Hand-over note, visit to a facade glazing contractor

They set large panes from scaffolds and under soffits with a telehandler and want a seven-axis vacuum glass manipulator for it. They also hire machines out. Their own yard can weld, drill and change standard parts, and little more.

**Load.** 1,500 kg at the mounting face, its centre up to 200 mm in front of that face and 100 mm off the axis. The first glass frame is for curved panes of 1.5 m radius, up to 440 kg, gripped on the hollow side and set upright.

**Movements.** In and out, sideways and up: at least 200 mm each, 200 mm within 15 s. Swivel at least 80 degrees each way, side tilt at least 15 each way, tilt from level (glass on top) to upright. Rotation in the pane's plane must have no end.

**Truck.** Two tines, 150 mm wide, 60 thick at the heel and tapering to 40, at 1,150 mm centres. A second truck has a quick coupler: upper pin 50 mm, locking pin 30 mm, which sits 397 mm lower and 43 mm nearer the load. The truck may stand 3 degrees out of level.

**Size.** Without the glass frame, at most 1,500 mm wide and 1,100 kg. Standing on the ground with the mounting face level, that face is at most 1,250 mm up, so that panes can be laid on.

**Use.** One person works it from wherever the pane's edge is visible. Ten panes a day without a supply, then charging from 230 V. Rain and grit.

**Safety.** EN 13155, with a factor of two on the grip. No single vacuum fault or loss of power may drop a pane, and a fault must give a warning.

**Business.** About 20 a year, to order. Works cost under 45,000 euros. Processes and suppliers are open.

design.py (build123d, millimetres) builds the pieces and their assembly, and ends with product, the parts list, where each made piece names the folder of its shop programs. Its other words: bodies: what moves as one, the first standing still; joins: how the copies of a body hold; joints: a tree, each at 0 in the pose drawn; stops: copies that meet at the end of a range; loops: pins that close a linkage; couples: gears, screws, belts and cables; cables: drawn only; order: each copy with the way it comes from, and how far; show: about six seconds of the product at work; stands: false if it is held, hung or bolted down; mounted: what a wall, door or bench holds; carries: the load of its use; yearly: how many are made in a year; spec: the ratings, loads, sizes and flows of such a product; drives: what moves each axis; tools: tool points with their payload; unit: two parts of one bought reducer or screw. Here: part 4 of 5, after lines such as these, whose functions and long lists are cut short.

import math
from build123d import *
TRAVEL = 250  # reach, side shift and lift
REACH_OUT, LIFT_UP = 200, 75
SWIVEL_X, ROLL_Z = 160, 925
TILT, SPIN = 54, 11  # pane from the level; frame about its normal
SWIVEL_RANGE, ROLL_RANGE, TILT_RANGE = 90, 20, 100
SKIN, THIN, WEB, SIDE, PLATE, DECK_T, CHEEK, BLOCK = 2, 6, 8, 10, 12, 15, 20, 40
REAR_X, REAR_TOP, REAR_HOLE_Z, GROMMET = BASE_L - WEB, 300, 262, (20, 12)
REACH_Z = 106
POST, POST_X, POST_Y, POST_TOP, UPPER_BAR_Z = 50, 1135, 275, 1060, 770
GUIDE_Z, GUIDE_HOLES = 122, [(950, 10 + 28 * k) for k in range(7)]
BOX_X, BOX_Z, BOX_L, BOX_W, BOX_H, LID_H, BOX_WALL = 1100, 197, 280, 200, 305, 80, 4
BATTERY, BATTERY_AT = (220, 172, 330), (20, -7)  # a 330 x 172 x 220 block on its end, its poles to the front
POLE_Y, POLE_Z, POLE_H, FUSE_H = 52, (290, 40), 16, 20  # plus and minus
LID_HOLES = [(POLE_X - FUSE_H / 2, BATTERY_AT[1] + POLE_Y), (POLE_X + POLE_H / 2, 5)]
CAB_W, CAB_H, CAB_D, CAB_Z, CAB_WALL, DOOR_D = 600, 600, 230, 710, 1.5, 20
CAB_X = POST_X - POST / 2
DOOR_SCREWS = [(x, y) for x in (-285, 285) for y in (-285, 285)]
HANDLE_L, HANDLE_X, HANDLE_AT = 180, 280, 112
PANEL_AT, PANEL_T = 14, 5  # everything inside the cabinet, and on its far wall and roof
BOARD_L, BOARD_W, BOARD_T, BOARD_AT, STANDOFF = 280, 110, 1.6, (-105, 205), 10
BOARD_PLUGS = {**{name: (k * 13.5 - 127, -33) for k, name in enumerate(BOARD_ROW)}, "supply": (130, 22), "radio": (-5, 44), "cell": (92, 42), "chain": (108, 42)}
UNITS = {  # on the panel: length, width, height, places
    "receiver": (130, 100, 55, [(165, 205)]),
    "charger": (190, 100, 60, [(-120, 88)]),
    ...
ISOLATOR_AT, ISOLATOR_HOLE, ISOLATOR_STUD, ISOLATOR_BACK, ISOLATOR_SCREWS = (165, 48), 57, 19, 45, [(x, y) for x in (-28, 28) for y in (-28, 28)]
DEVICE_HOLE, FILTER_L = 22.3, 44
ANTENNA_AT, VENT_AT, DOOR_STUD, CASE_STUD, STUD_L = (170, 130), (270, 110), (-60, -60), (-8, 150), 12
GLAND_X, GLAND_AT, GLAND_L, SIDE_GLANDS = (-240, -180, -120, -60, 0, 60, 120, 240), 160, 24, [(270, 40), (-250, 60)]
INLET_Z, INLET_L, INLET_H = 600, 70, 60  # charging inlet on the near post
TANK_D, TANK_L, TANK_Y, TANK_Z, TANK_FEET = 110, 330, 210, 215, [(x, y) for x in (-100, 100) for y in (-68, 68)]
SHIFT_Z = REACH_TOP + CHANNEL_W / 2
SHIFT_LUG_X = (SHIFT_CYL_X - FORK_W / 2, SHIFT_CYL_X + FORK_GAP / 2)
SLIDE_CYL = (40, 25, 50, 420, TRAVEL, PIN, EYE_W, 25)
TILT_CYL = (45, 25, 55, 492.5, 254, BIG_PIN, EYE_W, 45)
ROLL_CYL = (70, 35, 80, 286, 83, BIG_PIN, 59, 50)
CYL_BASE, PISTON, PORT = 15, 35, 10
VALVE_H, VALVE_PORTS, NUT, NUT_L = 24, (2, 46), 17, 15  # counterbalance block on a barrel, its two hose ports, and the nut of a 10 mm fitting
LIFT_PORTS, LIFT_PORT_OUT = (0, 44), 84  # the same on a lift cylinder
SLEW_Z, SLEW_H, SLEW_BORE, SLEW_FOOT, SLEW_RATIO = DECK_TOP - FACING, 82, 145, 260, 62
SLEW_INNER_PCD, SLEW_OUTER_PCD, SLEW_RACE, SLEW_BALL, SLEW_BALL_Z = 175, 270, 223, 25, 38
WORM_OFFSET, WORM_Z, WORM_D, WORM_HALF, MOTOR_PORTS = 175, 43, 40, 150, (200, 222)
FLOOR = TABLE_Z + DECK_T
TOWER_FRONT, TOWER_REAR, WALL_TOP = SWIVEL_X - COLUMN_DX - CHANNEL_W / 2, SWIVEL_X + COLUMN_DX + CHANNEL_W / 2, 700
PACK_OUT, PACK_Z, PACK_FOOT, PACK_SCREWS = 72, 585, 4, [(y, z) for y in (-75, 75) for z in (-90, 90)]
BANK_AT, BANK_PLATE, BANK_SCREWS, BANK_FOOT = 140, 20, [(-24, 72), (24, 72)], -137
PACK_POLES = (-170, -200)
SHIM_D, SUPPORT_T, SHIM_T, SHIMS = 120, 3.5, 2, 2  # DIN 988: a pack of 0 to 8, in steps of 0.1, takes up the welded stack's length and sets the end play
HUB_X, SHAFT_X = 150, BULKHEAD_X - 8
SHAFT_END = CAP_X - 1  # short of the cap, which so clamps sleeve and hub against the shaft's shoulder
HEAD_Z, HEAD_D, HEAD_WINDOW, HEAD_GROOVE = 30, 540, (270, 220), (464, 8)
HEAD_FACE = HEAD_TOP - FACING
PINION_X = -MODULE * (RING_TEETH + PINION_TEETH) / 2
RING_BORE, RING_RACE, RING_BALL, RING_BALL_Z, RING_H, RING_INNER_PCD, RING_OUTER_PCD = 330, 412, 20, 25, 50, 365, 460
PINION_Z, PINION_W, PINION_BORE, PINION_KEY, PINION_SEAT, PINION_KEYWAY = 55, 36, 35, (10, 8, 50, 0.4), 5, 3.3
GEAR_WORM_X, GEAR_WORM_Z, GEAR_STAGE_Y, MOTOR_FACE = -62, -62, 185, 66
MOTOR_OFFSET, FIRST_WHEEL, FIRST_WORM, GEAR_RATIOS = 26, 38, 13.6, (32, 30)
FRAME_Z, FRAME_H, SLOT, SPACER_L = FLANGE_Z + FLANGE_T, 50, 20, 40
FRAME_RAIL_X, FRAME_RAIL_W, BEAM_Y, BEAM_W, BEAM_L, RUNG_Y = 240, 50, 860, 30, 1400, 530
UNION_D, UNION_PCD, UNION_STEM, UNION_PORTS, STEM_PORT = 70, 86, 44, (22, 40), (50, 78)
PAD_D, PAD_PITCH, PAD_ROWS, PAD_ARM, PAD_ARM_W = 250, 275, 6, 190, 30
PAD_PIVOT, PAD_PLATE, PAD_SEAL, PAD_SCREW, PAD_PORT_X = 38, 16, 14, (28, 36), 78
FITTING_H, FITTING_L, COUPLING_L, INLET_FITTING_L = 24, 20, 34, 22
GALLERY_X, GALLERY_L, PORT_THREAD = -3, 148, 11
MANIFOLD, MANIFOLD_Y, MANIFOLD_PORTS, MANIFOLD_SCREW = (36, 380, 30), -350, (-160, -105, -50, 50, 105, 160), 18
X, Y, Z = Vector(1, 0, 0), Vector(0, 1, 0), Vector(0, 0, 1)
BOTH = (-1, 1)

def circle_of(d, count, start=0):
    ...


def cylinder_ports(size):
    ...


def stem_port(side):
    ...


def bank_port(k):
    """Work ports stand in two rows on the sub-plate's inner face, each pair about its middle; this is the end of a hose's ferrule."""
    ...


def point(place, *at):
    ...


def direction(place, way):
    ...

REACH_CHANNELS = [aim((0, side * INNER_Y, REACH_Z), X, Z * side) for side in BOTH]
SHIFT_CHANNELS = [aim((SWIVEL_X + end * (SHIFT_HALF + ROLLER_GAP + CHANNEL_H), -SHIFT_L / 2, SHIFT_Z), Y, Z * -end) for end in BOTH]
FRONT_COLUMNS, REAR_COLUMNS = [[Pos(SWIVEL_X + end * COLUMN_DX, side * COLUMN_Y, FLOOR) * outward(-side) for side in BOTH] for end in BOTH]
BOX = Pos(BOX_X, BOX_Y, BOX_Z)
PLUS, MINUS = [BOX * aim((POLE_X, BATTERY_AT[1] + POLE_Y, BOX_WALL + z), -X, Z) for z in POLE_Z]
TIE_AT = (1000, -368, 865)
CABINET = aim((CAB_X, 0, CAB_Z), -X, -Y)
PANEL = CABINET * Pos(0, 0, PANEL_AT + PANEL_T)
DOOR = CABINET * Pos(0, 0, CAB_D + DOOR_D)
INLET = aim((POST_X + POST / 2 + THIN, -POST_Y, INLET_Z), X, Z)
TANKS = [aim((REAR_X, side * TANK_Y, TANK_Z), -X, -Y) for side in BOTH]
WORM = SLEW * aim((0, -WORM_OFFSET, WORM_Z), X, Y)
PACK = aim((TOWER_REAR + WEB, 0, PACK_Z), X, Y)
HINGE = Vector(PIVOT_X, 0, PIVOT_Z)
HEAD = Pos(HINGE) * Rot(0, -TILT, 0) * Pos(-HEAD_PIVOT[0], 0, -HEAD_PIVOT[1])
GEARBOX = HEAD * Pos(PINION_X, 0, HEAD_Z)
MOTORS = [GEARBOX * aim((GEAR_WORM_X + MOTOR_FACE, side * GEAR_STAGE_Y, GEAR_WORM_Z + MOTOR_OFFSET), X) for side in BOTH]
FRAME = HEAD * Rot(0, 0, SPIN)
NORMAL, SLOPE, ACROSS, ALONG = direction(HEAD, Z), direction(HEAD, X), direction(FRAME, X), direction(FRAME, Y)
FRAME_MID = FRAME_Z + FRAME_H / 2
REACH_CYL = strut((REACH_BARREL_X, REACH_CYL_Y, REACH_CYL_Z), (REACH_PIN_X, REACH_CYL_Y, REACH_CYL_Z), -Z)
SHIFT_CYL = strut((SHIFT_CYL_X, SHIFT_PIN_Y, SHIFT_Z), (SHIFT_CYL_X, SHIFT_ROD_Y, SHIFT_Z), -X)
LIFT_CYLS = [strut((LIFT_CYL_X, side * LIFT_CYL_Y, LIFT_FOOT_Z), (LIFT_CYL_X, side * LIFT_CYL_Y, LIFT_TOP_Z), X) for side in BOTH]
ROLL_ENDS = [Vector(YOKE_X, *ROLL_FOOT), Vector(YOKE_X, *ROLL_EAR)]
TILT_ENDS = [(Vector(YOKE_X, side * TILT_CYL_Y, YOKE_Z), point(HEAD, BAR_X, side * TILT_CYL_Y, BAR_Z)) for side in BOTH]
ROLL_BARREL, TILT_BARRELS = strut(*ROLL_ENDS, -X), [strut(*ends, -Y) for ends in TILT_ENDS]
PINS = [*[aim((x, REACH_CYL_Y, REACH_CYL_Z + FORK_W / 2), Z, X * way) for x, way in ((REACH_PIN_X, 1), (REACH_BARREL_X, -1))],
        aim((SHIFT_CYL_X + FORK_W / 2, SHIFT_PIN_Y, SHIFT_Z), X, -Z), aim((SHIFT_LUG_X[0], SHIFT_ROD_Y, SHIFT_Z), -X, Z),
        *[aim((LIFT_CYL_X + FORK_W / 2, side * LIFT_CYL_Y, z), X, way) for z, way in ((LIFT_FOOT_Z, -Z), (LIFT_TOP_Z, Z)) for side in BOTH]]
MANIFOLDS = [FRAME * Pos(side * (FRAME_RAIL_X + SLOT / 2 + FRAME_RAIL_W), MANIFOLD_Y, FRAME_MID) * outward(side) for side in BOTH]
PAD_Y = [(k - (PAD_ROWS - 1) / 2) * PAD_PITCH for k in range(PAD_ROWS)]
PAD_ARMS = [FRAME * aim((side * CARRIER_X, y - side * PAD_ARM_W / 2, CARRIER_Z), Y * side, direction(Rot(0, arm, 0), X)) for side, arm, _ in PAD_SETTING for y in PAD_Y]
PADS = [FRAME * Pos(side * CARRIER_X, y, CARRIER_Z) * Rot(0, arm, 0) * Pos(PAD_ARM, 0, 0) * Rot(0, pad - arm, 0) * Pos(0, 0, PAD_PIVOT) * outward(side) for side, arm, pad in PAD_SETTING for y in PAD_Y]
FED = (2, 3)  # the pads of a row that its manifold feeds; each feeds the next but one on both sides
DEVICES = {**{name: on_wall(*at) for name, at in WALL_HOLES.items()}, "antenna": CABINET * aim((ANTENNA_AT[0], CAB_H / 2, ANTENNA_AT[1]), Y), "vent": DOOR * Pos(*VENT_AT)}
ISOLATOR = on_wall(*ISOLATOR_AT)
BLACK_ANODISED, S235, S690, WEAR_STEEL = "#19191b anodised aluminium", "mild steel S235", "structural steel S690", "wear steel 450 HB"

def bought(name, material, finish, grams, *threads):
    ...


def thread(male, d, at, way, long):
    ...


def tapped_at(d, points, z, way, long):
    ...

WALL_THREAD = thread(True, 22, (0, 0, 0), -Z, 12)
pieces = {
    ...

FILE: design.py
    "Battery": bought("sealed lead AGM battery 12 V 120 Ah, 330 x 172 x 220", "lead", "grey plastic", 35000, *[thread(False, 8, (-BATTERY[0] / 2 - POLE_H, POLE_Y, z), X, 15) for z in POLE_Z]),
    "Battery pad": bought("self-adhesive foam pad 150 x 120 x 8", "foam", "black rubber", 20),
    "Cable tie": bought("cable tie 8 mm, with its tail cut off", "PA6", "black plastic", 2),
    "Terminal fuse": bought("battery terminal fuse 300 A 58 V, M8", "PA6", "red plastic", 60, thread(True, 8, (0, 0, 0), -Z, 11)),
    "Mains breaker": bought("residual current breaker with overload trip 230 V 6 A 30 mA, with PE terminal", "PA6", "white plastic", 250),
    "Earth bar": bought("earth terminal bar, four ways", "brass", "brass", 70),
    "Antenna": bought("puck antenna 433 MHz, through-wall M22", "ABS", "black plastic", 70, WALL_THREAD),
    "Cabinet vent": bought("enclosure vent plug M22 with membrane", "PA6", "grey plastic", 15, WALL_THREAD),
    "Cabinet": bought("steel enclosure 600 x 600 x 250 with cable glands, IP65", "steel", "#b9bec6 paint", 11500, *tapped_at(6, DOOR_SCREWS, CAB_D, -Z, 12)),
    "Cabinet door": bought("enclosure cover 600 x 600 with foamed gasket", "steel", "#b9bec6 paint", 5200),
    "Handle": bought("bow handle 180, M8", "aluminium", "black plastic", 170, *tapped_at(8, [(side * HANDLE_L / 2, 0) for side in BOTH], 0, Z, 16)),
    "Radio receiver": bought("radio remote control receiver 12 V, 13 proportional and 5 switched outputs, with stop relay and a latching break contact, sold with its paired transmitter", "ABS", "orange plastic", 600),
    "Charger": bought("battery charger 230 V to 12 V 15 A, class II", "aluminium", "blue paint", 1300),
    "Motor controller": bought("reversing DC motor controller 12 V, two outputs limited to 25 A", "aluminium", BLACK_ANODISED, 350),
    "Contactor": bought("DC contactor 12 V 200 A", "bakelite", "black plastic", 450),
    "Rotation contactor": bought("DC contactor 12 V 80 A", "bakelite", "black plastic", 130),
    "Fuse block": bought("fuse block 12 V with minus bar and fuses 175 A, 50 A, 2 x 20 A, 2 x 10 A and 2 x 5 A", "PA6", "black plastic", 650),
    "Alarm cell": bought("holder with a 9 V lithium block, 6LR61", "ABS", "black plastic", 60),
    "Battery monitor": bought("battery gauge 12 V, 22 mm mounting, with a contact that opens below 11.3 V", "ABS", "black plastic", 70, WALL_THREAD),
    "Vacuum pump": bought("diaphragm vacuum pump 12 V 60 W, 28 l/min, with check valve", "aluminium", "grey paint", 1900),
    "Vacuum filter": bought("vacuum line filter with water trap bowl and drain, bulkhead M22", "PA6", "clear", 160, WALL_THREAD),
    "Vacuum valve": bought("latching suction and release valve 3/2, two coils 12 V 8 W", "brass", "brass", 450),
    "Vacuum switch": bought("vacuum pressure switch 12 V 10 A, pump on at -0.70 bar and off at -0.75", "steel", "zinc steel", 160),
    "Warning switch": bought("vacuum pressure switch 12 V, closed beyond -0.65 bar", "steel", "zinc steel", 160),
    "Vacuum tank": bought("vacuum reserve tank 2.5 l with drain cock", "aluminium", "black paint", 1900),
    "Stop button": bought("emergency stop button 22 mm, 2 NC", "PA6", "red plastic", 60, WALL_THREAD),
    "Warning lamp": bought("warning lamp with separately fed buzzer 22 mm, 6 to 15 V", "PC", "red plastic", 25, WALL_THREAD),
    "Ready lamp": bought("pilot lamp 22 mm, LED 12 V", "PC", "green plastic", 20, WALL_THREAD),
    "Isolator": bought("battery isolator switch 12 V 300 A, M10 studs, with auxiliary contact", "PA6", "black plastic", 350, *tapped_at(4, ISOLATOR_SCREWS, 0, Z, 10)),
    "Vacuum gauge": bought("vacuum gauge 63, bulkhead back entry", "steel", "black paint", 120, WALL_THREAD),
    "Ring nut": bought("ring nut M22 x 1.5", "brass", "nickel", 10, thread(False, 22, (0, 0, 0), Z, 6)),
}


# The product: order of assembly, and what is joined

def n(name, first=1, last=None):
    """Copies 1 to first of a piece, or first to last."""
    return [f"{name}-{k}" for k in (range(1, first + 1) if last is None else range(first, last + 1))]


def one(name, k=1):
    return [f"{name}-{k}"]


def units(*names):
    return [f"{name}-1" for name in names]


def put(names, way, travel=2000):
    return {"put": names, "from": list(way), "travel": travel}


def via(names, *moves):
    return {"put": names, "path": [list(move) for move in moves]}


def group(name, *steps):
    return {"group": name, "steps": list(steps)}


def at(name):
    return ["@" + name]


def members(*steps):
    """Every copy that these steps put."""
    return [copy for step in steps for copy in (members(*step["steps"]) if "steps" in step else step["put"]) if copy[0] != "@"]


def each(these, those, how="weld"):
    return [[a, b, how] for a in these for b in those]


def pairs(these, those, how="weld"):
    """Each of these with its share of those."""
    return [[these[k * len(these) // len(those)], b, how] for k, b in enumerate(those)]


def rollers(first, count, way):
    """One carriage's bearings, half on each side: all studs are welded in before the rings go on."""
    halves = [((first + k * count // 2, first + (k + 1) * count // 2 - 1), way * side) for k, side in enumerate(BOTH)]
    return [put(n(name, *numbers), out) for name in ("Roller stud", "Roller ring", "Roller head") for numbers, out in halves]


def cylinder(barrel_name, barrel_k, rod_name, rod_k):
    return one(barrel_name, barrel_k) + one(rod_name, rod_k)


def guides(name, strip, places, *side_strip, parts=1):
    """Each channel has its tracks welded in and milled to the gauge before it joins its frame."""
    steps = []
    for k, place in enumerate(places, 1):
        strips = [one(third, k) for third in side_strip] + [n(strip, 2 * pair + 1, 2 * pair + 2) for pair in range(parts * (k - 1), parts * k)]
        steps += [group(f"{name} {k}", put(one(name, k), Z), *[put(names, direction(place, Y)) for names in strips]), put(at(f"{name} {k}"), Z)]
    return steps


OUT = 2000
base_frame = [
    put(one("Base rail"), Z), put(n("Cross member", 4) + one("Rear member"), Z), put(one("Base rail", 2), Y), put(one("Rear plate"), Z), put(one("Base lug"), -X), put(one("Base lug", 2), -X), put(one("Pin keeper"), Z),
    put(one("Side plate"), -Y), put(one("Side plate", 2), Y), *guides("Reach channel", "Reach track", REACH_CHANNELS, parts=2), put(one("Cable guide"), Z),
    put(one("Cabinet bar"), Z), put(n("Cabinet post", 2), Z), put(n("Post sleeve", 4), -X), put(one("Inlet pad"), X), put(one("Cabinet bar", 2), X), put(one("Eye tube"), X),
    put(one("Eye ring") + one("Battery shelf"), -Y), put(one("Eye ring", 2), Y)]
base_welds = [
    *each(n("Base rail", 2), n("Cross member", 4) + one("Rear member") + one("Rear plate")), *each(one("Rear plate"), units("Rear member", "Cable guide") + n("Base lug", 2)), *pairs(n("Side plate", 2), n("Base rail", 2)),
    *each(n("Side plate", 2), one("Rear plate") + n("Cabinet bar", 2) + one("Eye tube")), *pairs(n("Side plate", 2), n("Reach channel", 2)), *pairs(n("Side plate", 2), n("Eye ring", 2)),
    *each(n("Cabinet bar", 2), n("Cabinet post", 2)), *pairs(n("Cabinet post", 2)[::-1], n("Post sleeve", 4)), *each(one("Side plate"), one("Battery shelf")), *each(one("Cabinet post"), one("Inlet pad"))]


def pocket(k, out):
    ribs, bosses = (4 * k - 3, 4 * k), (2 * k - 1, 2 * k)
    liners = [put(one("Fork liner", number), X * end) for number, end in zip(bosses, BOTH)]
    return [group(f"pocket {k}", put(one("Pocket bracket", k), Z), put(one("Pocket spacer", k), out), put(one("Fork pocket", k), out), *liners, put(n("Pocket rib", *ribs) + n("Fork boss", *bosses), -Z),
                  put(n("Pocket top rib", *ribs) + one("Box guard") * (k == 1), Z), put(one("Front fork screw", k) + one("Fork screw", k), -Z)),
            put(at(f"pocket {k}"), out), put(n("Flange bolt", 10 * k - 9, 10 * k), out)]


pocket_welds = [
    *pairs(n("Pocket bracket", 2), n("Pocket spacer", 2)), *pairs(n("Pocket spacer", 2), n("Fork pocket", 2)), *pairs(n("Fork pocket", 2), n("Fork boss", 4)), *pairs(n("Fork pocket", 2), n("Fork liner", 4)), *each(one("Fork pocket"), one("Box guard")),
    *[join for rib in ("Pocket rib", "Pocket top rib") for host in ("Pocket bracket", "Fork pocket") for join in pairs(n(host, 2), n(rib, 8))]]

reach_frame = [
    put(one("Reach web"), Z), put(one("Reach lug"), X), put(one("Thrust plate"), X), put(one("Reach cheek"), -Y), put(one("Reach cheek", 2), Y), put(one("Tail plate") + one("Nose plate") + one("Anchor lug"), Z),
    put(n("Nose rib", 2), -Y), put(n("Nose rib", 3, 4), Y), put(n("Pin keeper", 2, 3), Z), put(one("Nose tray"), Z), put(one("Reach skin"), Z), *guides("Shift channel", "Shift track", SHIFT_CHANNELS, parts=2), *rollers(1, 4, Y)]
reach_welds = [
    *each(n("Reach cheek", 2), units("Reach web", "Tail plate", "Nose plate", "Thrust plate", "Reach skin") + n("Shift channel", 2)), *each(one("Reach web"), units("Reach lug", "Thrust plate")),
    *pairs(n("Reach cheek", 2), n("Nose rib", 4)), *each(one("Reach cheek", 2), one("Anchor lug")), *each(one("Nose tray"), one("Nose plate") + one("Shift channel"))]

shift_frame = [put(one("Deck"), Z), put(n("Swivel stop", 2), Z), put(n("Shift lug", 2), -Z), put(one("Pin keeper", 4), -Z), put(n("Shift cheek", 2), -Z), put(n("Shift rib", 2), -Z), *rollers(5, 4, X)]
shift_welds = [*each(one("Deck"), n("Swivel stop", 2) + n("Shift lug", 2) + n("Shift cheek", 2) + n("Shift rib", 2)), *each(n("Shift cheek", 2), n("Shift rib", 2))]
SWIVEL_CASE = units("Swivel housing", "Swivel inner ring", "Swivel balls", "Swivel seal", "Swivel motor", "Swivel brake")

tower_frame = [  # the foot lugs are reamed before the walls go on; the columns are welded round a gauge; the spacer is faced last, when every seam is cold
    put(one("Turntable"), Z), put(units("Swivel spacer", "Swivel dog"), -Z), put(n("Foot lug", 4), Z), put(n("Pin keeper", 5, 6), Z), put(units("Front wall", "Rear wall"), Z), put(n("Front gusset", 2) + n("Rear gusset", 2), Z),
    put(n("Tower rib", 2) + n("Tower sill", 2), Z), *guides("Front column", "Front track", FRONT_COLUMNS, "Front side track"), *guides("Rear column", "Rear track", REAR_COLUMNS, "Rear side track"),
    *[put(one("Column band", k) + one("Rear band", k), out) for k, out in ((1, -Y), (2, Y))]]
tower_welds = [
    *each(one("Turntable"), n("Foot lug", 4) + n("Front column", 2) + n("Rear column", 2) + n("Front gusset", 2) + n("Rear gusset", 2) + n("Tower rib", 2) + n("Tower sill", 2) + units("Front wall", "Rear wall", "Swivel dog", "Swivel spacer")),
    *each(one("Front wall"), n("Front column", 2)), *each(one("Rear wall"), n("Rear column", 2)), *pairs(n("Front column", 2) + n("Rear column", 2), n("Column band", 2) + n("Rear band", 2)),
    *pairs(n("Front column", 2), n("Front gusset", 2)), *pairs(n("Rear column", 2), n("Rear gusset", 2)), *pairs(n("Front gusset", 2), n("Tower rib", 2)),
    *pairs(n("Front gusset", 2), n("Tower sill", 2)), *pairs(n("Rear gusset", 2), n("Tower sill", 2))]
power_pack = [put(one("Power pack"), X, 300), via(n("Pack screw", 4), X * 300), via(one("Valve bank"), X * 100, Z * OUT), via(n("Bank screw", 2), X * 100, Z * OUT)]

lift_frame = [
    put(one("Lift cheek"), Z), put(n("Bearing block", 2) + n("Roll beam", 2), Y), put(one("Lift cheek", 2), Y), put(n("Lift lug", 2), -Y), put(n("Lift lug", 3, 4), Y), put(n("Pin keeper", 7, 8), Z), put(one("Pin keeper", 9), -Z),
    via(n("Eccentric bush", 2), Y * 30, X * OUT), via(n("Eccentric bush", 3, 4), Y * -30, X * OUT), *rollers(9, 8, Y), put(one("Roll bush"), -X), put(one("Roll bush", 2), X), put(n("Grease nipple", 2), Z)]
lift_welds = [*each(n("Lift cheek", 2), n("Bearing block", 2) + n("Roll beam", 2)), *pairs(n("Lift cheek", 2), n("Lift lug", 4)), *pairs(n("Lift cheek", 2), n("Eccentric bush", 4))]

yoke = [put(one("Yoke hub"), Z), put(one("Yoke plate"), -X), put(n("Yoke bar", 2), X), put(one("Yoke plate", 2), X), put(one("Pin keeper", 10), -X)]
arm = [put(one("Roll shaft"), Z), put(one("Root plate"), X), put(one("Bulkhead"), -X), put(one("Arm plate"), -Y), put(one("Arm plate", 2), Y), put(one("Arm cover"), Z),
       put(one("Pivot bush"), -Y), put(one("Pivot bush", 2), Y), put(one("Yoke key"), -Y)]
arm_welds = [*each(n("Yoke plate", 2), one("Yoke hub") + n("Yoke bar", 2)), *each(one("Roll shaft"), units("Root plate", "Bulkhead")), *each(n("Arm plate", 2), units("Root plate", "Bulkhead", "Arm cover"))]

head_frame = [put(one("Head plate"), Z), put(one("Pinion guard"), NORMAL), put(n("Head lug", 2), -NORMAL), put(one("Cross bar"), Y), put(one("Pin keeper", 11), -Y)]
head_welds = each(n("Head lug", 2), units("Head plate", "Cross bar")) + each(one("Head plate"), one("Pinion guard"))
GEARBOX_CASE = one("Gearbox case") + n("Rotation motor", 2)

ladder = [
    put(n("Rung", 2), NORMAL), put(n("Frame rail", 2, 3), NORMAL), put(n("Slot spacer", 6), NORMAL), put(one("Frame rail") + one("Frame rail", 4), NORMAL), put(n("Cross beam", 2, 3), NORMAL),
    put(n("Slot spacer", 7, 14), NORMAL), put(one("Cross beam") + one("Cross beam", 4), NORMAL), put(n("Beam cap", 4) + one("Manifold pad"), -ACROSS), put(n("Beam cap", 5, 8) + one("Manifold pad", 2), ACROSS)]
ladder_welds = [
    *each(n("Rung", 2), n("Frame rail", 2, 3)), *each(n("Frame rail", 2), n("Slot spacer", 3)), *each(n("Frame rail", 3, 4), n("Slot spacer", 4, 6)), *each(n("Frame rail", 4), n("Cross beam", 2, 3)),
    *each(n("Cross beam", 2), n("Slot spacer", 7, 10)), *each(n("Cross beam", 3, 4), n("Slot spacer", 11, 14)), *pairs(n("Cross beam", 4), n("Beam cap", 4)), *pairs(n("Cross beam", 4), n("Beam cap", 5, 8)),
    *pairs(one("Frame rail") + one("Frame rail", 4), n("Manifold pad", 2))]


def pad_row(row):
    """Six arms and two brackets are threaded on a carrier tube and clamped; the pads are pinned to the arms."""
    first, steps = PAD_ROWS * row + 1, []
    for k in range(first, first + PAD_ROWS):
        back, out, place = direction(PADS[k - 1], -Z), direction(PADS[k - 1], Y), k - first
        port = one("Pad cross", 2 * row + 1 + FED.index(place)) if place in FED else one("Pad elbow", 4 * row + 1 + place - len(FED) * (place > FED[1]))
        steps += [put(one("Pad arm", k), ALONG), put(one("Clamp screw", k), direction(PAD_ARMS[k - 1], Y)),
                  group(f"pad {k}", put(one("Pad plate", k) + one("Pad seal", k), Z), put(n("Pad angle", 2 * k - 1, 2 * k) + port, back), put(n("Pad screw", 4 * k - 3, 4 * k), back)),
                  put(at(f"pad {k}"), -back), via(one("Pad bolt", k), out * -60, back * OUT), via(one("Pad nut", k), out * 30, back * OUT)]
    return [group(f"row {row + 1}", put(one("Carrier tube", row + 1), Z), *steps, put(one("Tube bracket", 2 * row + 1), -ALONG), put(one("Tube bracket", 2 * row + 2), ALONG),
                  put(n("Bracket screw", 4 * row + 1, 4 * row + 4), NORMAL), put(one("Tube plug", 2 * row + 1), -ALONG), put(one("Tube plug", 2 * row + 2), ALONG)), put(at(f"row {row + 1}"), NORMAL)]


def manifold(k, name):
    out, end = direction(MANIFOLDS[k - 1], X), direction(MANIFOLDS[k - 1], Y)
    return [group(name, put(one(name), Z), put(n("Coupling", 6 * k - 5, 6 * k), out), put(one("Inlet", 2 * k - 1), -end), put(one("Inlet", 2 * k), end)), put(at(name), out), put(n("Manifold screw", 2 * k - 1, 2 * k), out)]


suction_frame = group("suction frame", *ladder, *manifold(1, "Red manifold"), *manifold(2, "Blue manifold"), *pad_row(0), *pad_row(1), put(n("Clamp washer", 5, 8), -NORMAL), put(n("Bracket bolt", 4), -NORMAL))
PANEL_UNITS = (units("Radio receiver", "Charger", "Motor controller", "Contactor", "Rotation contactor", "Fuse block", "Mains breaker", "Earth bar", "Alarm cell")
               + n("Vacuum pump", 2) + n("Vacuum valve", 2) + n("Vacuum switch", 2) + n("Warning switch", 2))

order = [
    *base_frame, put(n("Grommet", 2, 8), Z), *pocket(1, -Y), *pocket(2, Y),
    group("reach carriage", *reach_frame,
          put(cylinder("Slide barrel", 1, "Slide rod", 1), X), put(one("Cylinder pin", 2), Z), put(one("Pin circlip", 2), -Z),
          group("shift carriage", *shift_frame,
                put(SWIVEL_CASE + units("Swivel wheel", "Swivel worm"), Z), put(n("Deck screw", 15), -Z),
                group("tower", *tower_frame), put(at("tower"), Z), put(n("Table screw", 16), Z),
                put(cylinder("Slide barrel", 2, "Slide rod", 2), -Z), via(one("Cylinder pin", 4), X * -70, Z * -OUT), via(one("Pin circlip", 4), X * 15, Z * -OUT)),
          put(at("shift carriage"), -Y), via(one("Cylinder pin", 3), X * 60, Y * OUT), via(one("Pin circlip", 3), X * -15, Y * OUT),
          put(n("End plate", 2), -Y), put(n("End screw", 4), -Y), put(n("End plate", 3, 4), Y), put(n("End screw", 5, 8), Y)),
    put(at("reach carriage"), -X), put(one("Cylinder pin"), Z), via(one("Pin circlip"), Z * -OUT), put(n("Reach stop", 2), -X), put(n("Stop screw", 8), -X),
    *[step for k, out in ((1, -Y), (2, Y)) for step in (put(cylinder("Lift barrel", k, "Slide rod", k + 2), Z), via(one("Cylinder pin", k + 4), X * 68, out * -100, Z * OUT), via(one("Pin circlip", k + 4), X * -15, Z * OUT),
                                                        via(one("Oil pipe", k), Z * 35, X * 40, Z * OUT), via(one("Banjo", k), Z * 25, X * 40, Z * OUT), via(one("Banjo bolt", k), X * 50, Z * OUT))],
    group("lift carriage", *lift_frame,
          group("yoke", *yoke, put(cylinder("Roll barrel", 1, "Roll rod", 1), direction(ROLL_BARREL, -X)), put(one("Roll pin", 2), -X), put(one("Roll circlip", 2), X)),
          put(at("yoke"), Z), put(one("Roll pin"), -X), put(one("Roll circlip"), X),
          group("arm", *arm), put(at("arm"), -X), put(one("Roll spacer"), X), put(one("Support ring"), X), put(one("Shim ring"), X), put(one("Shim ring", 2), X), put(one("End cap"), X), put(n("Cap screw", 6), X)),
    put(at("lift carriage"), Z), via(one("Cylinder pin", 7), X * 57, Y * -OUT), via(one("Cylinder pin", 8), X * 57, Y * OUT), via(n("Pin circlip", 7, 8), X * -15, Z * OUT),
    *power_pack,
    group("head", *head_frame,
          put(units("Fixed ring", "Ring balls", "Gear ring"), NORMAL), put(n("Ring screw", 12), NORMAL),
          group("gearbox", put(GEARBOX_CASE + units("Gearbox shaft", "Gearbox worm") + n("Rotation rotor", 2), Z), put(one("Pinion key"), SLOPE), put(one("Pinion"), NORMAL), put(one("Pinion circlip"), NORMAL)),
          put(at("gearbox"), -NORMAL), put(n("Gearbox screw", 4), NORMAL), put(one("Torque arm"), NORMAL), put(n("Torque arm screw", 2), NORMAL),
          put(one("Flange"), NORMAL), put(n("Flange screw", 12), NORMAL), put(units("Union housing", "Union stem"), NORMAL), put(n("Union screw", 4), NORMAL)),
    put(at("head"), NORMAL), put(one("Pivot pin"), -Y), put(one("Pivot circlip"), Y), put(one("Grease nipple", 3), -Y), put(one("Grease nipple", 4), Y),
    *[step for k, out in ((1, -Y), (2, Y)) for step in (put(cylinder("Tilt barrel", k, "Tilt rod", k), out), put(one("Stub pin", k) + one("Stub pin", k + 2), out))],
    put(n("Stub screw", 2), Z), put(n("Stub screw", 3, 4), -NORMAL, 100),
    via(n("Vacuum tank", 2), X * -20, Z * OUT), via(n("Tank screw", 8), X * -130, Z * OUT),
    put(one("Battery box"), -Y), via(n("Box screw", 4), Y * -60, Z * OUT), put(one("Upright tab"), -Y), put(one("Flange bolt", 21), -Y),
    group("battery", put(one("Battery"), Z), put(one("Terminal fuse"), -X), put(one("Battery pad"), Z), put(one("Battery pad", 2), X), put(one("Battery pad", 3), Y)),
    put(at("battery"), Z), via(one("Battery lid"), Z * 100, Y * -OUT), put(n("Lid screw", 2), Z),
    put(one("Grommet"), X), put(one("Charging inlet"), X), put(n("Inlet screw", 2), X),
    group("cabinet", put(one("Cabinet"), Z), put(n("Handle", 2), Z), via(n("Handle screw", 4), Z * -70, X * -OUT),
          group("panel", put(one("Panel"), Z), put(PANEL_UNITS + n("Standoff", 8), -X), put(n("Panel screw", 34), -X), put(one("Driver board"), -X), put(n("Board screw", 8), -X)), put(at("panel"), -X)),
    put(at("cabinet"), Z), via(n("Cabinet bolt", 4), X * -350, Z * OUT), put(n("Cabinet nut", 4), X),
    via(units("Stop button", "Warning lamp", "Ready lamp", "Battery monitor", "Isolator") + n("Vacuum gauge", 2) + n("Vacuum filter", 2), Y * 60, X * -150, Z * OUT), put(one("Antenna"), Z),
    via(n("Isolator screw", 4), Y * -60, X * -200, Z * OUT), via(n("Ring nut", 8), Y * -60, X * -200, Z * OUT), via(one("Ring nut", 9), Z * -30, X * -200, Z * OUT), {"put": one("Cable tie"), "in_place": "tied"},
    group("door", put(one("Cabinet door"), Z), put(one("Cabinet vent"), -X), put(one("Ring nut", 10), X)),
    via(at("door"), X * -80, Z * OUT), via(n("Door screw", 4), X * -60, Z * OUT),
    suction_frame, put(at("suction frame"), NORMAL), put(n("Clamp washer", 4), NORMAL), put(n("Frame bolt", 4), NORMAL),
]

joins = [
    *base_welds, *pocket_welds, *reach_welds, *shift_welds, *tower_welds, *lift_welds, *arm_welds, *head_welds, *ladder_welds,  # MAG fillet welds
    *pairs(n("Reach cheek", 2) + n("Shift cheek", 2), n("Roller stud", 8)), *pairs(n("Lift cheek", 2), n("Roller stud", 9, 10) + n("Roller stud", 13, 14)),  # from behind
    *pairs(n("Eccentric bush", 4), n("Roller stud", 11, 12) + n("Roller stud", 15, 16)),
    *pairs(n("Bearing block", 2) + n("Arm plate", 2), n("Roll bush", 2) + n("Pivot bush", 2), "press"),
    *pairs(n("Lift barrel", 2), n("Oil pipe", 2), "crimp"), *pairs(n("Banjo", 2), n("Oil pipe", 2), "crimp"),  # cutting rings
    *pairs(n("Reach channel", 2) + n("Shift channel", 2), n("Reach track", 8) + n("Shift track", 8)),  # behind the lip, and tacked at the foot
    *pairs(n("Front column", 2) + n("Rear column", 2), n("Front track", 4) + n("Rear track", 4)),
    *pairs(n("Front column", 2) + n("Rear column", 2), n("Front side track", 2) + n("Rear side track", 2)),  # along both edges
    *pairs(n("Carrier tube", 2), n("Tube plug", 4), "press"),
    *pairs(n("Carrier tube", 2), n("Pad arm", 12), "clamp"), *pairs(n("Carrier tube", 2), n("Tube bracket", 4), "clamp"),
    *pairs(["Base lug-2", "Thrust plate-1", "Anchor lug-1", "Shift lug-1", "Foot lug-2", "Foot lug-4", "Lift lug-2", "Lift lug-4", "Roll beam-1", "Yoke plate-1", "Head lug-1"], n("Pin keeper", 11)),
    *pairs(n("Cylinder pin", 8) + n("Roll pin", 2) + units("Pivot pin", "Gearbox shaft"), n("Pin circlip", 8) + n("Roll circlip", 2) + units("Pivot circlip", "Pinion circlip"), "snap"),
    *pairs(one("Rear plate"), one("Grommet"), "snap"), *pairs(one("Cable guide"), n("Grommet", 2, 8), "snap"),
    *pairs(one("Battery"), n("Battery pad", 3), "glue"),
    *pairs(n("Pad plate", 12), n("Pad seal", 12), "glue"),  # bonded by the pad's maker
]


def pinned(*numbers):
    return [f"{name}-{k}" for k in numbers for name in ("Cylinder pin", "Pin circlip")]


# Each slide cylinder: the body of its barrel, the body that its rod is pinned to, the barrel's place, and that pin's
RAMS = {"reach": ("reach carriage", "base", REACH_CYL, PINS[0]), "shift": ("reach carriage", "shift carriage", SHIFT_CYL, PINS[3]),
        "near lift": ("tower", "lift carriage", LIFT_CYLS[0], PINS[6]), "far lift": ("tower", "lift carriage", LIFT_CYLS[1], PINS[7])}
bodies = {
    "base": members(*base_frame) + pinned(1),
    "reach carriage": members(*reach_frame) + n("End plate", 4) + n("End screw", 8) + n("Slide barrel", 2) + pinned(2, 3),
    "shift carriage": members(*shift_frame) + SWIVEL_CASE + n("Deck screw", 15) + pinned(4),
    "swivel worm": one("Swivel worm"),
    "tower": members(*tower_frame) + one("Swivel wheel") + n("Table screw", 16) + n("Lift barrel", 2) + n("Oil pipe", 2) + n("Banjo", 2) + n("Banjo bolt", 2) + pinned(5, 6) + members(*power_pack),
    "lift carriage": members(*lift_frame) + pinned(7, 8) + units("Roll pin", "Roll circlip"),
    **{f"{name} rod": one("Slide rod", k) for k, name in enumerate(RAMS, 1)},
    "roll barrel": one("Roll barrel"),
    "roll rod": one("Roll rod"),
    "arm": members(*yoke, *arm) + units("Roll spacer", "Support ring", "End cap") + n("Shim ring", SHIMS) + n("Cap screw", 6) + one("Roll pin", 2) + one("Roll circlip", 2) + n("Stub pin", 2) + n("Stub screw", 2),
    **{f"tilt barrel {k}": one("Tilt barrel", k) for k in (1, 2)},
    **{f"tilt rod {k}": one("Tilt rod", k) for k in (1, 2)},
    "head": members(*head_frame) + GEARBOX_CASE + units("Fixed ring", "Ring balls", "Torque arm", "Union stem", "Pivot pin", "Pivot circlip") + n("Ring screw", 12) + n("Gearbox screw", 4)
            + n("Torque arm screw", 2) + n("Grease nipple", 3, 4) + n("Stub pin", 3, 4) + n("Stub screw", 3, 4),
    "pinion": units("Gearbox shaft", "Pinion", "Pinion key", "Pinion circlip"),
    "gearbox worm": one("Gearbox worm"),
    **{f"rotation rotor {k}": one("Rotation rotor", k) for k in (1, 2)},
    # Arms and pads are turned by hand to suit a pane, and then screwed tight; they stand as part of the frame
    "frame": members(suction_frame) + units("Gear ring", "Flange", "Union housing") + n("Flange screw", 12) + n("Union screw", 4) + n("Clamp washer", 4) + n("Frame bolt", 4),
}


# The product: motion

def joint(name, kind, on, moves, where, axis, *limits):
    return {"name": name, "type": kind, "on": on, "moves": moves, "at": list(where), "axis": list(axis), **({"range": list(limits)} if limits else {})}


def drive(name, by, rated, peak, speed):
    return {"joint": name, "by": by, "rated": rated, "peak": peak, "speed": speed, "brake": True}  # only the swivel has a brake: counterbalance valves keep the cylinders, and the worms the rotation


SLIDES = {"reach": (-REACH_OUT, TRAVEL - REACH_OUT, cylinder("Slide barrel", 1, "Slide rod", 1)), "side shift": (-TRAVEL / 2, TRAVEL / 2, cylinder("Slide barrel", 2, "Slide rod", 2)),
          "lift": (-LIFT_UP, TRAVEL - LIFT_UP, cylinder("Lift barrel", 1, "Slide rod", 3))}
joints = [
    joint("reach", "slide", "base", "reach carriage", (SWIVEL_X, 0, REACH_Z), -X, *SLIDES["reach"][:2]),
    joint("side shift", "slide", "reach carriage", "shift carriage", (SWIVEL_X, 0, SHIFT_Z), Y, *SLIDES["side shift"][:2]),
    joint("swivel", "hinge", "shift carriage", "tower", (SWIVEL_X, 0, SLEW_Z + SLEW_BALL_Z), Z, -SWIVEL_RANGE, SWIVEL_RANGE),
    joint("swivel worm", "hinge", "shift carriage", "swivel worm", WORM.position, X),
    joint("lift", "slide", "tower", "lift carriage", (SWIVEL_X, 0, WALL_TOP), Z, *SLIDES["lift"][:2]),
    *[joint(f"{name} cylinder stroke", "slide", body, f"{name} rod", place.position, direction(place, X)) for name, (body, _, place, _) in RAMS.items()],
    joint("side tilt", "hinge", "lift carriage", "arm", (SWIVEL_X, 0, ROLL_Z), X, -ROLL_RANGE, ROLL_RANGE),
    joint("roll cylinder foot", "hinge", "lift carriage", "roll barrel", ROLL_ENDS[0], X),
    joint("roll cylinder stroke", "slide", "roll barrel", "roll rod", ROLL_ENDS[1], direction(ROLL_BARREL, X)),
    joint("tilt", "hinge", "arm", "head", HINGE, -Y, -TILT, TILT_RANGE - TILT),
    *[j for k, (foot, tip) in enumerate(TILT_ENDS, 1) for j in (joint(f"tilt cylinder foot {k}", "hinge", "arm", f"tilt barrel {k}", foot, Y),
                                                                joint(f"tilt cylinder stroke {k}", "slide", f"tilt barrel {k}", f"tilt rod {k}", tip, (tip - foot).normalized()))],
    joint("rotation", "hinge", "head", "frame", point(HEAD, 0, 0, HEAD_FACE + RING_BALL_Z), NORMAL),
    joint("pinion", "hinge", "head", "pinion", point(HEAD, PINION_X, 0, PINION_Z), NORMAL),
    joint("gearbox worm", "hinge", "head", "gearbox worm", point(GEARBOX, GEAR_WORM_X, 0, GEAR_WORM_Z), Y),
    *[joint(f"rotation rotor {k}", "hinge", "head", f"rotation rotor {k}", place.position, SLOPE) for k, place in enumerate(MOTORS, 1)],
]


# The product: hoses and cables

OIL, MAIN, POWER, MULTICORE, MOTOR_LEAD, LEAD, VACUUM, WIRE = 10, 13, 12, 10, 9, 8, 8, 5  # outside diameters
BLACK, BLUE, ORANGE, GREY, GREEN = "black rubber", "#2f8fd8 plastic", "#c8472e rubber", "grey plastic", "green plastic"


def on(body, *points, place=Pos()):
    return [(body, point(place, *at)) for at in points]


def line(d, finish, way, bend=4):
    """Along the corners of its way, each rounded with a radius of so many diameters, or what its sides leave."""
    legs = [b - a for (_, a), (_, b) in zip(way, way[1:])]
    heads = [leg.normalized() for leg in legs]
    turns = [0, *[math.tan(math.radians(a.get_angle(b)) / 2) for a, b in zip(heads, heads[1:])], 0]
    room = [leg.length / max(a + b, 1e-6) for leg, a, b in zip(legs, turns, turns[1:])]
    marks = [(*way[0], heads[0])]
    for k, (body, corner) in enumerate(way[1:-1], 1):
        radius, before, after = min(bend * d, room[k - 1], room[k]), heads[k - 1], heads[k]
        marks.append((body, corner - before * radius * turns[k], before))
        if turns[k] > 0.4:
            marks.append((body, corner + (after - before).normalized() * radius * (math.hypot(1, turns[k]) - 1), (before + after).normalized()))
        marks.append((body, corner + after * radius * turns[k], after))
    marks.append((*way[-1], heads[-1]))
    kept = [mark for mark, following in zip(marks, marks[1:]) if (mark[1] - following[1]).length > 2] + marks[-1:]
    return {"d": d, "finish": finish, "through": [[body, [round(v, 2) for v in where], [round(v, 4) for v in head]] for body, where, head in kept]}


# Lanes in the tower: each hose of a pair has its own, one on each side of the middle; cables lie below them
LANES, LANE_PITCH = {"reach": 1, "shift": 2, "roll": 3, "swivel": 4, "tilt base": 5, "tilt rod": 6, "lift base": 7, "lift rod": 8}, 13
HOSE_Z, CABLE_Z, LOOP_X, LOOP_Z = FLOOR + 30, FLOOR + 11, (390, 326, 262), (690, 560)
WINDOW_X, BORE_X = SHIFT_LUG_X[0] - 20, (SWIVEL_X + 25, SWIVEL_X, SWIVEL_X - 25)


def lane(name, side):
    return side * (LANES[name] - 0.5) * LANE_PITCH


def from_bank(name, side):
    """From a hose end, under the power pack and through the notch in the tower's rear wall."""
    port = point(PACK, *bank_port(side * LANES[name]))
    return on("tower", port, port - X * 16, (TOWER_REAR + 34, lane(name, side), HOSE_Z))


def down_the_bore(name, side, z):
    return from_bank(name, side) + on("tower", (BORE_X[1], lane(name, side), HOSE_Z)) + on("shift carriage", (BORE_X[1], lane(name, side), z))


def cylinder_port(place, size, end, beyond):
    """A port of the counterbalance block, and a point on its axis so far before it."""
    return [point(place, cylinder_ports(size)[0] + VALVE_PORTS[end], 0, size[2] / 2 + VALVE_H + far) for far in (beyond, 0)]


def slide_hoses(end, side):
    """To one port of the reach cylinder and of the shift cylinder, each with a return bend for the side shift."""
    near, port = cylinder_port(REACH_CYL, SLIDE_CYL, end, 100 - 20 * end)
    reach = on("reach carriage", (575 - 15 * end, lane("reach", side), 140), (575 - 15 * end, near.Y, near.Z), near, port)
    near, port = cylinder_port(SHIFT_CYL, SLIDE_CYL, end, 38)
    shift = on("reach carriage", (620, lane("shift", -side), 140), (620, near.Y - 110, near.Z), near + X * 90, near, port)
    return [line(OIL, BLACK, down_the_bore(name, way, 140) + on("shift carriage", (WINDOW_X, lane(name, way), 140)) + tail) for name, way, tail in (("reach", side, reach), ("shift", -side, shift))]


def swivel_hose(end, side):
    x, y, z = point(WORM, 46, 0, MOTOR_PORTS[end])
    low = SHIFT_Z + 31
    return line(OIL, BLACK, down_the_bore("swivel", side, low) + on("shift carriage", (x, lane("swivel", side), low), (x, lane("swivel", side), z), (x, y, z)))


def lift_hoses(side):
    """Under the carriage's arch to the counterbalance block."""
    ports = [point(LIFT_CYLS[side > 0], cylinder_ports(SLIDE_CYL)[0] + x, LIFT_PORT_OUT, 0) for x in LIFT_PORTS]
    return [line(OIL, BLACK, from_bank(name, side) + on("tower", (x, lane(name, side), HOSE_Z), (x, port.Y, HOSE_Z - 18), (x, port.Y, port.Z), port), 3.2) for name, x, port in zip(("lift base", "lift rod"), (200, 240), ports)]


def up_the_tower(name, side):
    """Up the rear wall and down again: the bight pays out as the carriage rises."""
    y = lane(name, side)
    return from_bank(name, side) + on("tower", (LOOP_X[0], y, HOSE_Z), (LOOP_X[0], y, LOOP_Z[0]), (LOOP_X[1], y, LOOP_Z[0]))


def roll_hose(end, side):
    y = lane("roll", side)
    near, port = cylinder_port(ROLL_BARREL, ROLL_CYL, end, 85)
    return line(OIL, BLACK, up_the_tower("roll", side) + on("tower", (LOOP_X[1], y, LOOP_Z[1])) + on("lift carriage", (LOOP_X[2], y, LOOP_Z[1]), (LOOP_X[2], y, 640), (LOOP_X[2] + 24, near.Y, near.Z)) + on("roll barrel", near, port))


def tilt_hoses(side):
    """Out beside the yoke and along the barrel: one to the rear counterbalance block, one in a loop to the front one."""
    (rear, front), top, barrel_place, body = cylinder_ports(TILT_CYL), TILT_CYL[2] / 2 + PORT, TILT_BARRELS[side > 0], f"tilt barrel {1 + (side > 0)}"
    ends = {"tilt base": [(70, -side * 42, -14), (225, -side * 50, -14), (235, -side * 44, top + 18), (185, 0, top + 18), (rear + 62, 0, top + 18)],
            "tilt rod": [(70, -side * 40, -28), (250, -side * 40, -28), (455, -side * 66, -30), (460, -side * 40, top + 13), (405, 0, top + 13), (front + 14, 0, top + 13)]}
    return [line(OIL, BLACK, up_the_tower(name, side) + on("tower", (LOOP_X[1], lane(name, side), LOOP_Z[1])) + on("lift carriage", (LOOP_X[2], lane(name, side), LOOP_Z[1]), (LOOP_X[2], lane(name, side), z), (LOOP_X[2], side * 240, z))
                 + on(body, (-25, -side * 45, z - 905), *ends[name], place=barrel_place)) for name, z in (("tilt base", 835), ("tilt rod", 820))]


def terminal(kind, k=0, x=0, y=0, z=None):
    _, _, high, places = UNITS[kind]
    return point(PANEL, places[k][0] + x, places[k][1] + y, high if z is None else z)


def plug(name):
    return point(PANEL, BOARD_AT[0] + BOARD_PLUGS[name][0], BOARD_AT[1] + BOARD_PLUGS[name][1], STANDOFF + BOARD_T + 14)


def rise(where, level):
    """Straight out from the panel to a level above it."""
    return [where, Vector(PANEL.position.X - level, where.Y, where.Z)]


def link(d, finish, a, b, level):
    return line(d, finish, on("base", *rise(a, level), *rise(b, level)[::-1]), 3.5)


def behind(place, depth, x=0, y=0):
    """A terminal on the back of a device in the cabinet's wall, and a point before it."""
    return [point(place, x, y, -depth - far) for far in (55, 0)]


def wall_link(d, finish, start, terminal_way, level=None):
    """From the panel to such a terminal: at its own level, or by way of a higher one."""
    near, end = terminal_way
    over = [rise(near, level)[1]] if level else []
    return line(d, finish, on("base", *rise(start, level or PANEL.position.X - near.X), *over, near, end), 3.5)


def out_of_cabinet(start, gland):
    """From a terminal out through a gland in the floor."""
    x, level = GLAND_X[gland], GLAND_AT - PANEL_AT - PANEL_T
    return on("base", *rise(start, level), point(CABINET, x, -225, GLAND_AT), point(CABINET, x, -CAB_H / 2 - 60, GLAND_AT))


def to_the_tower(hole, low, y, z, x):
    """Down through the cable guide; a loop below the tail plate takes up the reach; then through the web's window and up the swivel's bore."""
    gx, gy = GUIDE_HOLES[hole]
    return (on("base", (gx, gy, GUIDE_Z + 70), (gx, gy, low), (gx - 10, gy + 80, low)) + on("reach carriage", (665, gy + 125, low), (630, gy + 40, low), (560, y + 30, z))
            + on("shift carriage", (WINDOW_X, y, z), (x, y, z)))


def pack_cable(d, finish, start, gland, k, *end):
    y = (k - 1) * 14
    return line(d, finish, out_of_cabinet(start, gland) + to_the_tower(k, 78, y, 160, BORE_X[0]) + on("tower", (BORE_X[0], y, CABLE_Z), (TOWER_REAR + 55, y, CABLE_Z), *end), 3.3)


def to_the_head(k, hole):
    """Up in front of the side-tilt cylinder with a bight for the lift, round to the back, and through the hollow shaft."""
    y, (dy, dz) = (k - 1.5) * 10, circle_of(16, 4, 45)[k]
    return (to_the_tower(hole, 56, y, 118, BORE_X[2]) + on("tower", (BORE_X[2], y, LOOP_Z[0]), (75, y, LOOP_Z[0]), (75, y, LOOP_Z[1]))
            + on("lift carriage", (15, y, LOOP_Z[1]), (15, y, 795 + dz), (100, dy - 100, 795 + dz), (290, dy - 100, 795 + dz), (SHAFT_END + 62 + dy, dy - 45, 795 + dz), (SHAFT_END + 62 + dy, dy, ROLL_Z + dz))
            + on("arm", (SHAFT_X - 22, dy, ROLL_Z + dz)))


def vacuum_circuit(k, side, finish):
    """Pump, pump switch and tank before the valve; after it the warning switch, gauge, filter and union, and from there every second pad of both rows."""
    port, outlet, unit = point(TANKS[k], 0, 0, TANK_D + 12), point(DEVICES[f"filter {k + 1}"], 0, 0, FILTER_L), 1 - k
    stem, port_z = stem_port(side), FRAME_Z + UNION_PORTS[k]
    yield link(VACUUM, finish, terminal("pump", unit, 46, 20), terminal("switch", unit, 0, 18), 150)
    yield line(VACUUM, finish, out_of_cabinet(terminal("switch", unit), k - 1) + on("base", (CAB_X - GLAND_AT, port.Y, port.Z), port), 3.2)
    yield link(VACUUM, finish, terminal("switch", unit, 0, -18), terminal("valve", unit, 0, 0, 34), 108)
    yield link(VACUUM, finish, terminal("valve", unit, 0, -11, 34), terminal("warning", unit, 0, -18), 119)
    yield wall_link(VACUUM, finish, terminal("warning", unit, 0, 18), behind(DEVICES[f"gauge {k + 1}"], 19.5), (None, 150)[k])
    yield wall_link(VACUUM, finish, terminal("warning", unit), behind(DEVICES[f"filter {k + 1}"], 15.5), (None, 182)[k])
    down = [outlet, outlet + Y * 40, (outlet.X, outlet.Y + 40, 330), (outlet.X - side * 5, 215, 290)]
    yield line(VACUUM, finish, on("base", *down) + to_the_head(1 - k, 5 + k) + on("head", (67, side * 42, -27), stem * 68 + Z * STEM_PORT[1], stem * UNION_STEM / 2 + Z * STEM_PORT[1], place=HEAD))
    for row, out in enumerate(BOTH):
        x, over = out * (FRAME_RAIL_X + SLOT / 2 + FRAME_RAIL_W + SIDE + MANIFOLD[0] / 2 + GALLERY_X), FRAME_Z + FRAME_H + 14 + 9 * k
        half = (k + row) % 2  # the circuits change ends at the second manifold, so that each one's six pads are centred on the pane
        hand = BOTH[half]
        end = MANIFOLD_Y + hand * (MANIFOLD[1] / 2 + INLET_FITTING_L)
        past = [(out * 150, -30, over), (out * FRAME_RAIL_X + 30, -60, over), (out * FRAME_RAIL_X + 30, end - 85, over)] if hand < 0 else [(out * 165, end + 85, over)]
        yield line(VACUUM, finish, on("frame", (out * (UNION_D / 2 + 14), 0, port_z), (out * 105, 0, port_z), *past, (x, end + hand * 85, over), (x, end + hand * 25, FRAME_MID), (x, end, FRAME_MID), place=FRAME))
        fed, y = PAD_ROWS * row + FED[half], MANIFOLD_Y + hand * MANIFOLD_PORTS[3]
        tip, pad = x + out * (MANIFOLD[0] / 2 - GALLERY_X + COUPLING_L), PADS[fed]
        yield line(VACUUM, finish, on("frame", (tip, y, FRAME_MID), (tip + out * 130, y, FRAME_MID), (out * 700, (y + PAD_Y[FED[half]]) / 2 - 50, 20 - 70 * out), place=FRAME)
                   + on("frame", (PAD_PORT_X, 0, -120), (PAD_PORT_X, 0, -FITTING_H - FITTING_L), place=pad), 20)
        for way in BOTH:
            corners = [(PAD_PORT_X, FITTING_L, -FITTING_H), (PAD_PORT_X, 110, -FITTING_H), (25 + 20 * half, PAD_PITCH, 20 * half - 125), (PAD_PORT_X, 2 * PAD_PITCH - 110, -FITTING_H), (PAD_PORT_X, 2 * PAD_PITCH - FITTING_L, -FITTING_H)]
            yield line(VACUUM, finish, on("frame", *[(a, way * b, c) for a, b, c in corners], place=pad), 60)


def battery_lead(pole, hole, corners, gland, end):
    """From a pole up through the lid, and in by a gland in the cabinet's near wall."""
    up, way_in = point(BOX, *LID_HOLES[hole], BOX_H + LID_H + 55), [point(CABINET, x, *SIDE_GLANDS[gland]) for x in (CAB_W / 2 + 68, CAB_W / 2 - 45)]
    return line(MAIN, ORANGE, on("base", *pole, up, *corners, *way_in, *end), 3.2)


def motor_cable(k, side):
    x = PINION_X + GEAR_WORM_X + 140
    return line(MOTOR_LEAD, BLACK, out_of_cabinet(terminal("controller", 0, side * 20, -25), 2 - k) + to_the_head(3 - k, 3 + k) + on("head", (-70, side * 8, 4), (x, side * 8, 4), (x, side * (GEAR_STAGE_Y - 31), HEAD_Z + GEAR_WORM_Z + MOTOR_OFFSET), place=HEAD))


# Mains: the 230 V inlet feeds the charger through a 6 A, 30 mA breaker; its earth goes to the bar on the panel, and from there to a stud in the cabinet and one in its cover.
# Supply: one 12 V 120 Ah battery. Its plus runs from a 300 A fuse on the pole by 50 mm2 through the isolator to the fuse block, which also holds the minus bar.
#   175 A: contactor, then the power pack's motor, 150 A, on two 35 mm2 cables through the swivel's bore.
#   50 A: rotation contactor and motor controller, on 2 x 6 mm2; then both rotation motors, 23 A each and limited to 25, on 2 x 4 mm2 each through the bore and the side-tilt shaft.
#   10 A, one for each vacuum circuit: its switch, then its pump (5 A). Neither depends on the board, the radio or the other circuit.
#   20 A: driver board, where each output has a resettable fuse of its own.
#     Its motion rail runs through the stop button and the receiver's stop relay. It feeds both contactors' coils, the twelve oil valve coils (1 A each) and the vacuum valves' four (0.7 A each).
#   20 A: the charger's 15 A, while the isolator is on.
#   5 A: radio receiver, with its antenna outside the steel; a 20-core cable takes its commands to the board, and a lead to the motor controller.
#     The operator carries its paired transmitter, with the levers of all seven axes, the vacuum and enabling keys and a stop button
#   5 A: battery monitor.
# With the stop pressed or the radio lost, the oil valves centre, both contactors drop out, and the latching vacuum valves stay as they are. A release needs two commands at once.
# Each warning switch senses its pads, after the valve. Both form one closed chain with the battery monitor; only while it is whole does the green lamp burn.
#   If it opens or the board loses its supply, the red lamp goes on and the lift cannot rise; a 9 V cell feeds the lamp then, through the isolator's auxiliary contact.
#   The buzzer sounds with it, through the receiver's break contact, which is open only from a release to the next suction. The empty head rises while the enabling key is held.
# The swivel's spring brake is lifted by its motor's oil. No axis has an encoder.
POLES = [point(PACK, x, -74, PACK_OUT) for x in PACK_POLES]
BANK_PLUG = point(PACK, 150, -35, BANK_AT + BANK_PLATE / 2)
STUD_TOP = {kind: UNITS[kind][2] + STUD_L for kind in ("contactor", "rotation")}
cables = [
    battery_lead([point(PLUS, 10, 0, FUSE_H / 2)], 0, [Vector(TIE_AT) - Z * 70, TIE_AT, (*TIE_AT[:2], CAB_Z + SIDE_GLANDS[0][0])], 0,
                 [point(CABINET, x, y, ISOLATOR_AT[0] + ISOLATOR_STUD) for x, y in ((255, 268), (-190, 250))] + behind(ISOLATOR, ISOLATOR_BACK, ISOLATOR_STUD)),
    battery_lead([point(MINUS, 0, 0, -POLE_H / 2), point(BOX, *LID_HOLES[1], BOX_WALL + POLE_Z[1])], 1, [(1040, -447, 715), (1120, -440, 845), (1190, -368, 845), (1050, -368, 700)], 1,
                 [point(PANEL, 258, -215, 140), *rise(terminal("fuses", 0, 65, -35), 140)[::-1]]),
    wall_link(MAIN, ORANGE, terminal("fuses", 0, -65, 35), behind(ISOLATOR, ISOLATOR_BACK, -ISOLATOR_STUD)),
    link(POWER, ORANGE, terminal("fuses", 0, 48, 20), terminal("contactor", 0, 17.5, 0, STUD_TOP["contactor"]), 130),
    pack_cable(POWER, BLACK, terminal("contactor", 0, -17.5, 0, STUD_TOP["contactor"]), 5, 0, (POLES[0].X, POLES[0].Y, CABLE_Z), POLES[0]),
    pack_cable(POWER, BLACK, terminal("fuses", 0, 25, -35), 4, 1, (POLES[1].X + 12, POLES[1].Y, CABLE_Z), POLES[1]),
    pack_cable(MULTICORE, BLACK, plug("coil 6"), 3, 2, (BANK_PLUG.X, BANK_PLUG.Y + 40, CABLE_Z), BANK_PLUG + Y * 40, BANK_PLUG),
    *[motor_cable(k, side) for k, side in enumerate(BOTH)],
    line(LEAD, BLACK, out_of_cabinet(terminal("breaker", 0, 30, -8), 6) + on("base", (960, -110, 300), (1010, 0, REAR_HOLE_Z), (1170, 0, REAR_HOLE_Z), (1172, 0, 115), (1236, 0, 115), (1226, 0, 400),
                                                                             (1270, -POST_Y, 480), point(INLET, 0, 0, INLET_H + 50), point(INLET, 0, 0, INLET_H))),
    link(LEAD, BLACK, terminal("breaker", 0, -30), terminal("charger", 0, -60, 0), 105),
    link(WIRE, GREEN, terminal("breaker", 0, 36, 10), terminal("earth", 0, -18), 92),
    link(WIRE, GREEN, terminal("earth", 0, 0), point(DOOR, *DOOR_STUD, -CAB_WALL - STUD_L), 180),
    line(WIRE, GREEN, on("base", *rise(terminal("earth", 0, 18), CASE_STUD[1] - PANEL_AT - PANEL_T), point(CABINET, CAB_WALL + STUD_L - CAB_W / 2, *CASE_STUD))),
    line(WIRE, BLACK, on("base", *rise(terminal("receiver", 0, 45, 30, 65), ANTENNA_AT[1] - PANEL_AT - PANEL_T), *behind(DEVICES["antenna"], 15.5))),
    link(LEAD, GREY, terminal("charger", 0, 80, 30), terminal("fuses", 0, -25, 10), 110),
    link(MULTICORE, GREY, terminal("fuses", 0, -65, 0), terminal("rotation", 0, 10, 0, STUD_TOP["rotation"]), 95),
    link(MULTICORE, GREY, terminal("rotation", 0, -10, 0, STUD_TOP["rotation"]), terminal("controller", 0, -30, 20), 95),
    link(LEAD, GREY, terminal("fuses", 0, -5, 10), plug("supply"), 120),
    link(WIRE, GREY, terminal("fuses", 0, 15, 10), terminal("receiver", 0, 50, -35), 110),
    link(LEAD, GREY, terminal("receiver", 0, -45, 20), plug("radio"), 90),
    link(WIRE, GREY, terminal("receiver", 0, -45, -30), terminal("controller", 0, 20, 25), 80),
    wall_link(WIRE, GREY, plug("stop"), behind(DEVICES["stop"], 46.5, -5)),
    wall_link(WIRE, GREY, terminal("receiver", 0, -20, 0), behind(DEVICES["stop"], 46.5, 5)),
    wall_link(WIRE, GREY, plug("lamp"), behind(DEVICES["lamp"], 41.5, 0, -5)),
    wall_link(WIRE, GREY, terminal("receiver", 0, 0, 20), behind(DEVICES["lamp"], 41.5, 0, 5)),
    wall_link(WIRE, GREY, plug("ready"), behind(DEVICES["ready"], 41.5)),
    link(WIRE, GREY, plug("contactor"), terminal("contactor", 0, 0, 22), 100),
    link(WIRE, GREY, plug("rotation"), terminal("rotation", 0, 0, 12), 75),
    *[link(WIRE, GREY, plug(name), terminal("valve", k, x), 172 + 6 * k) for name, x in (("suction", -29), ("release", 29)) for k in range(2)],
    *[link(WIRE, GREY, terminal("fuses", 0, -45 + 20 * k, -35), terminal("switch", k, -12, 0, 53), 135 + 6 * k) for k in range(2)],
    *[link(WIRE, GREY, terminal("switch", k, 12, 0, 53), terminal("pump", k, -40, 0, 72), 128) for k in range(2)],
    link(WIRE, GREY, plug("chain"), terminal("warning", 1, -12, 0, 53), 196),
    link(WIRE, GREY, terminal("warning", 1, 12, 0, 53), terminal("warning", 0, 12, 0, 53), 190),
    wall_link(WIRE, GREY, terminal("warning", 0, -12, 0, 53), behind(DEVICES["monitor"], 26.5, 0, 5), 120),
    wall_link(WIRE, GREY, terminal("fuses", 0, -45, 10), behind(DEVICES["monitor"], 26.5, 0, -5), 112),
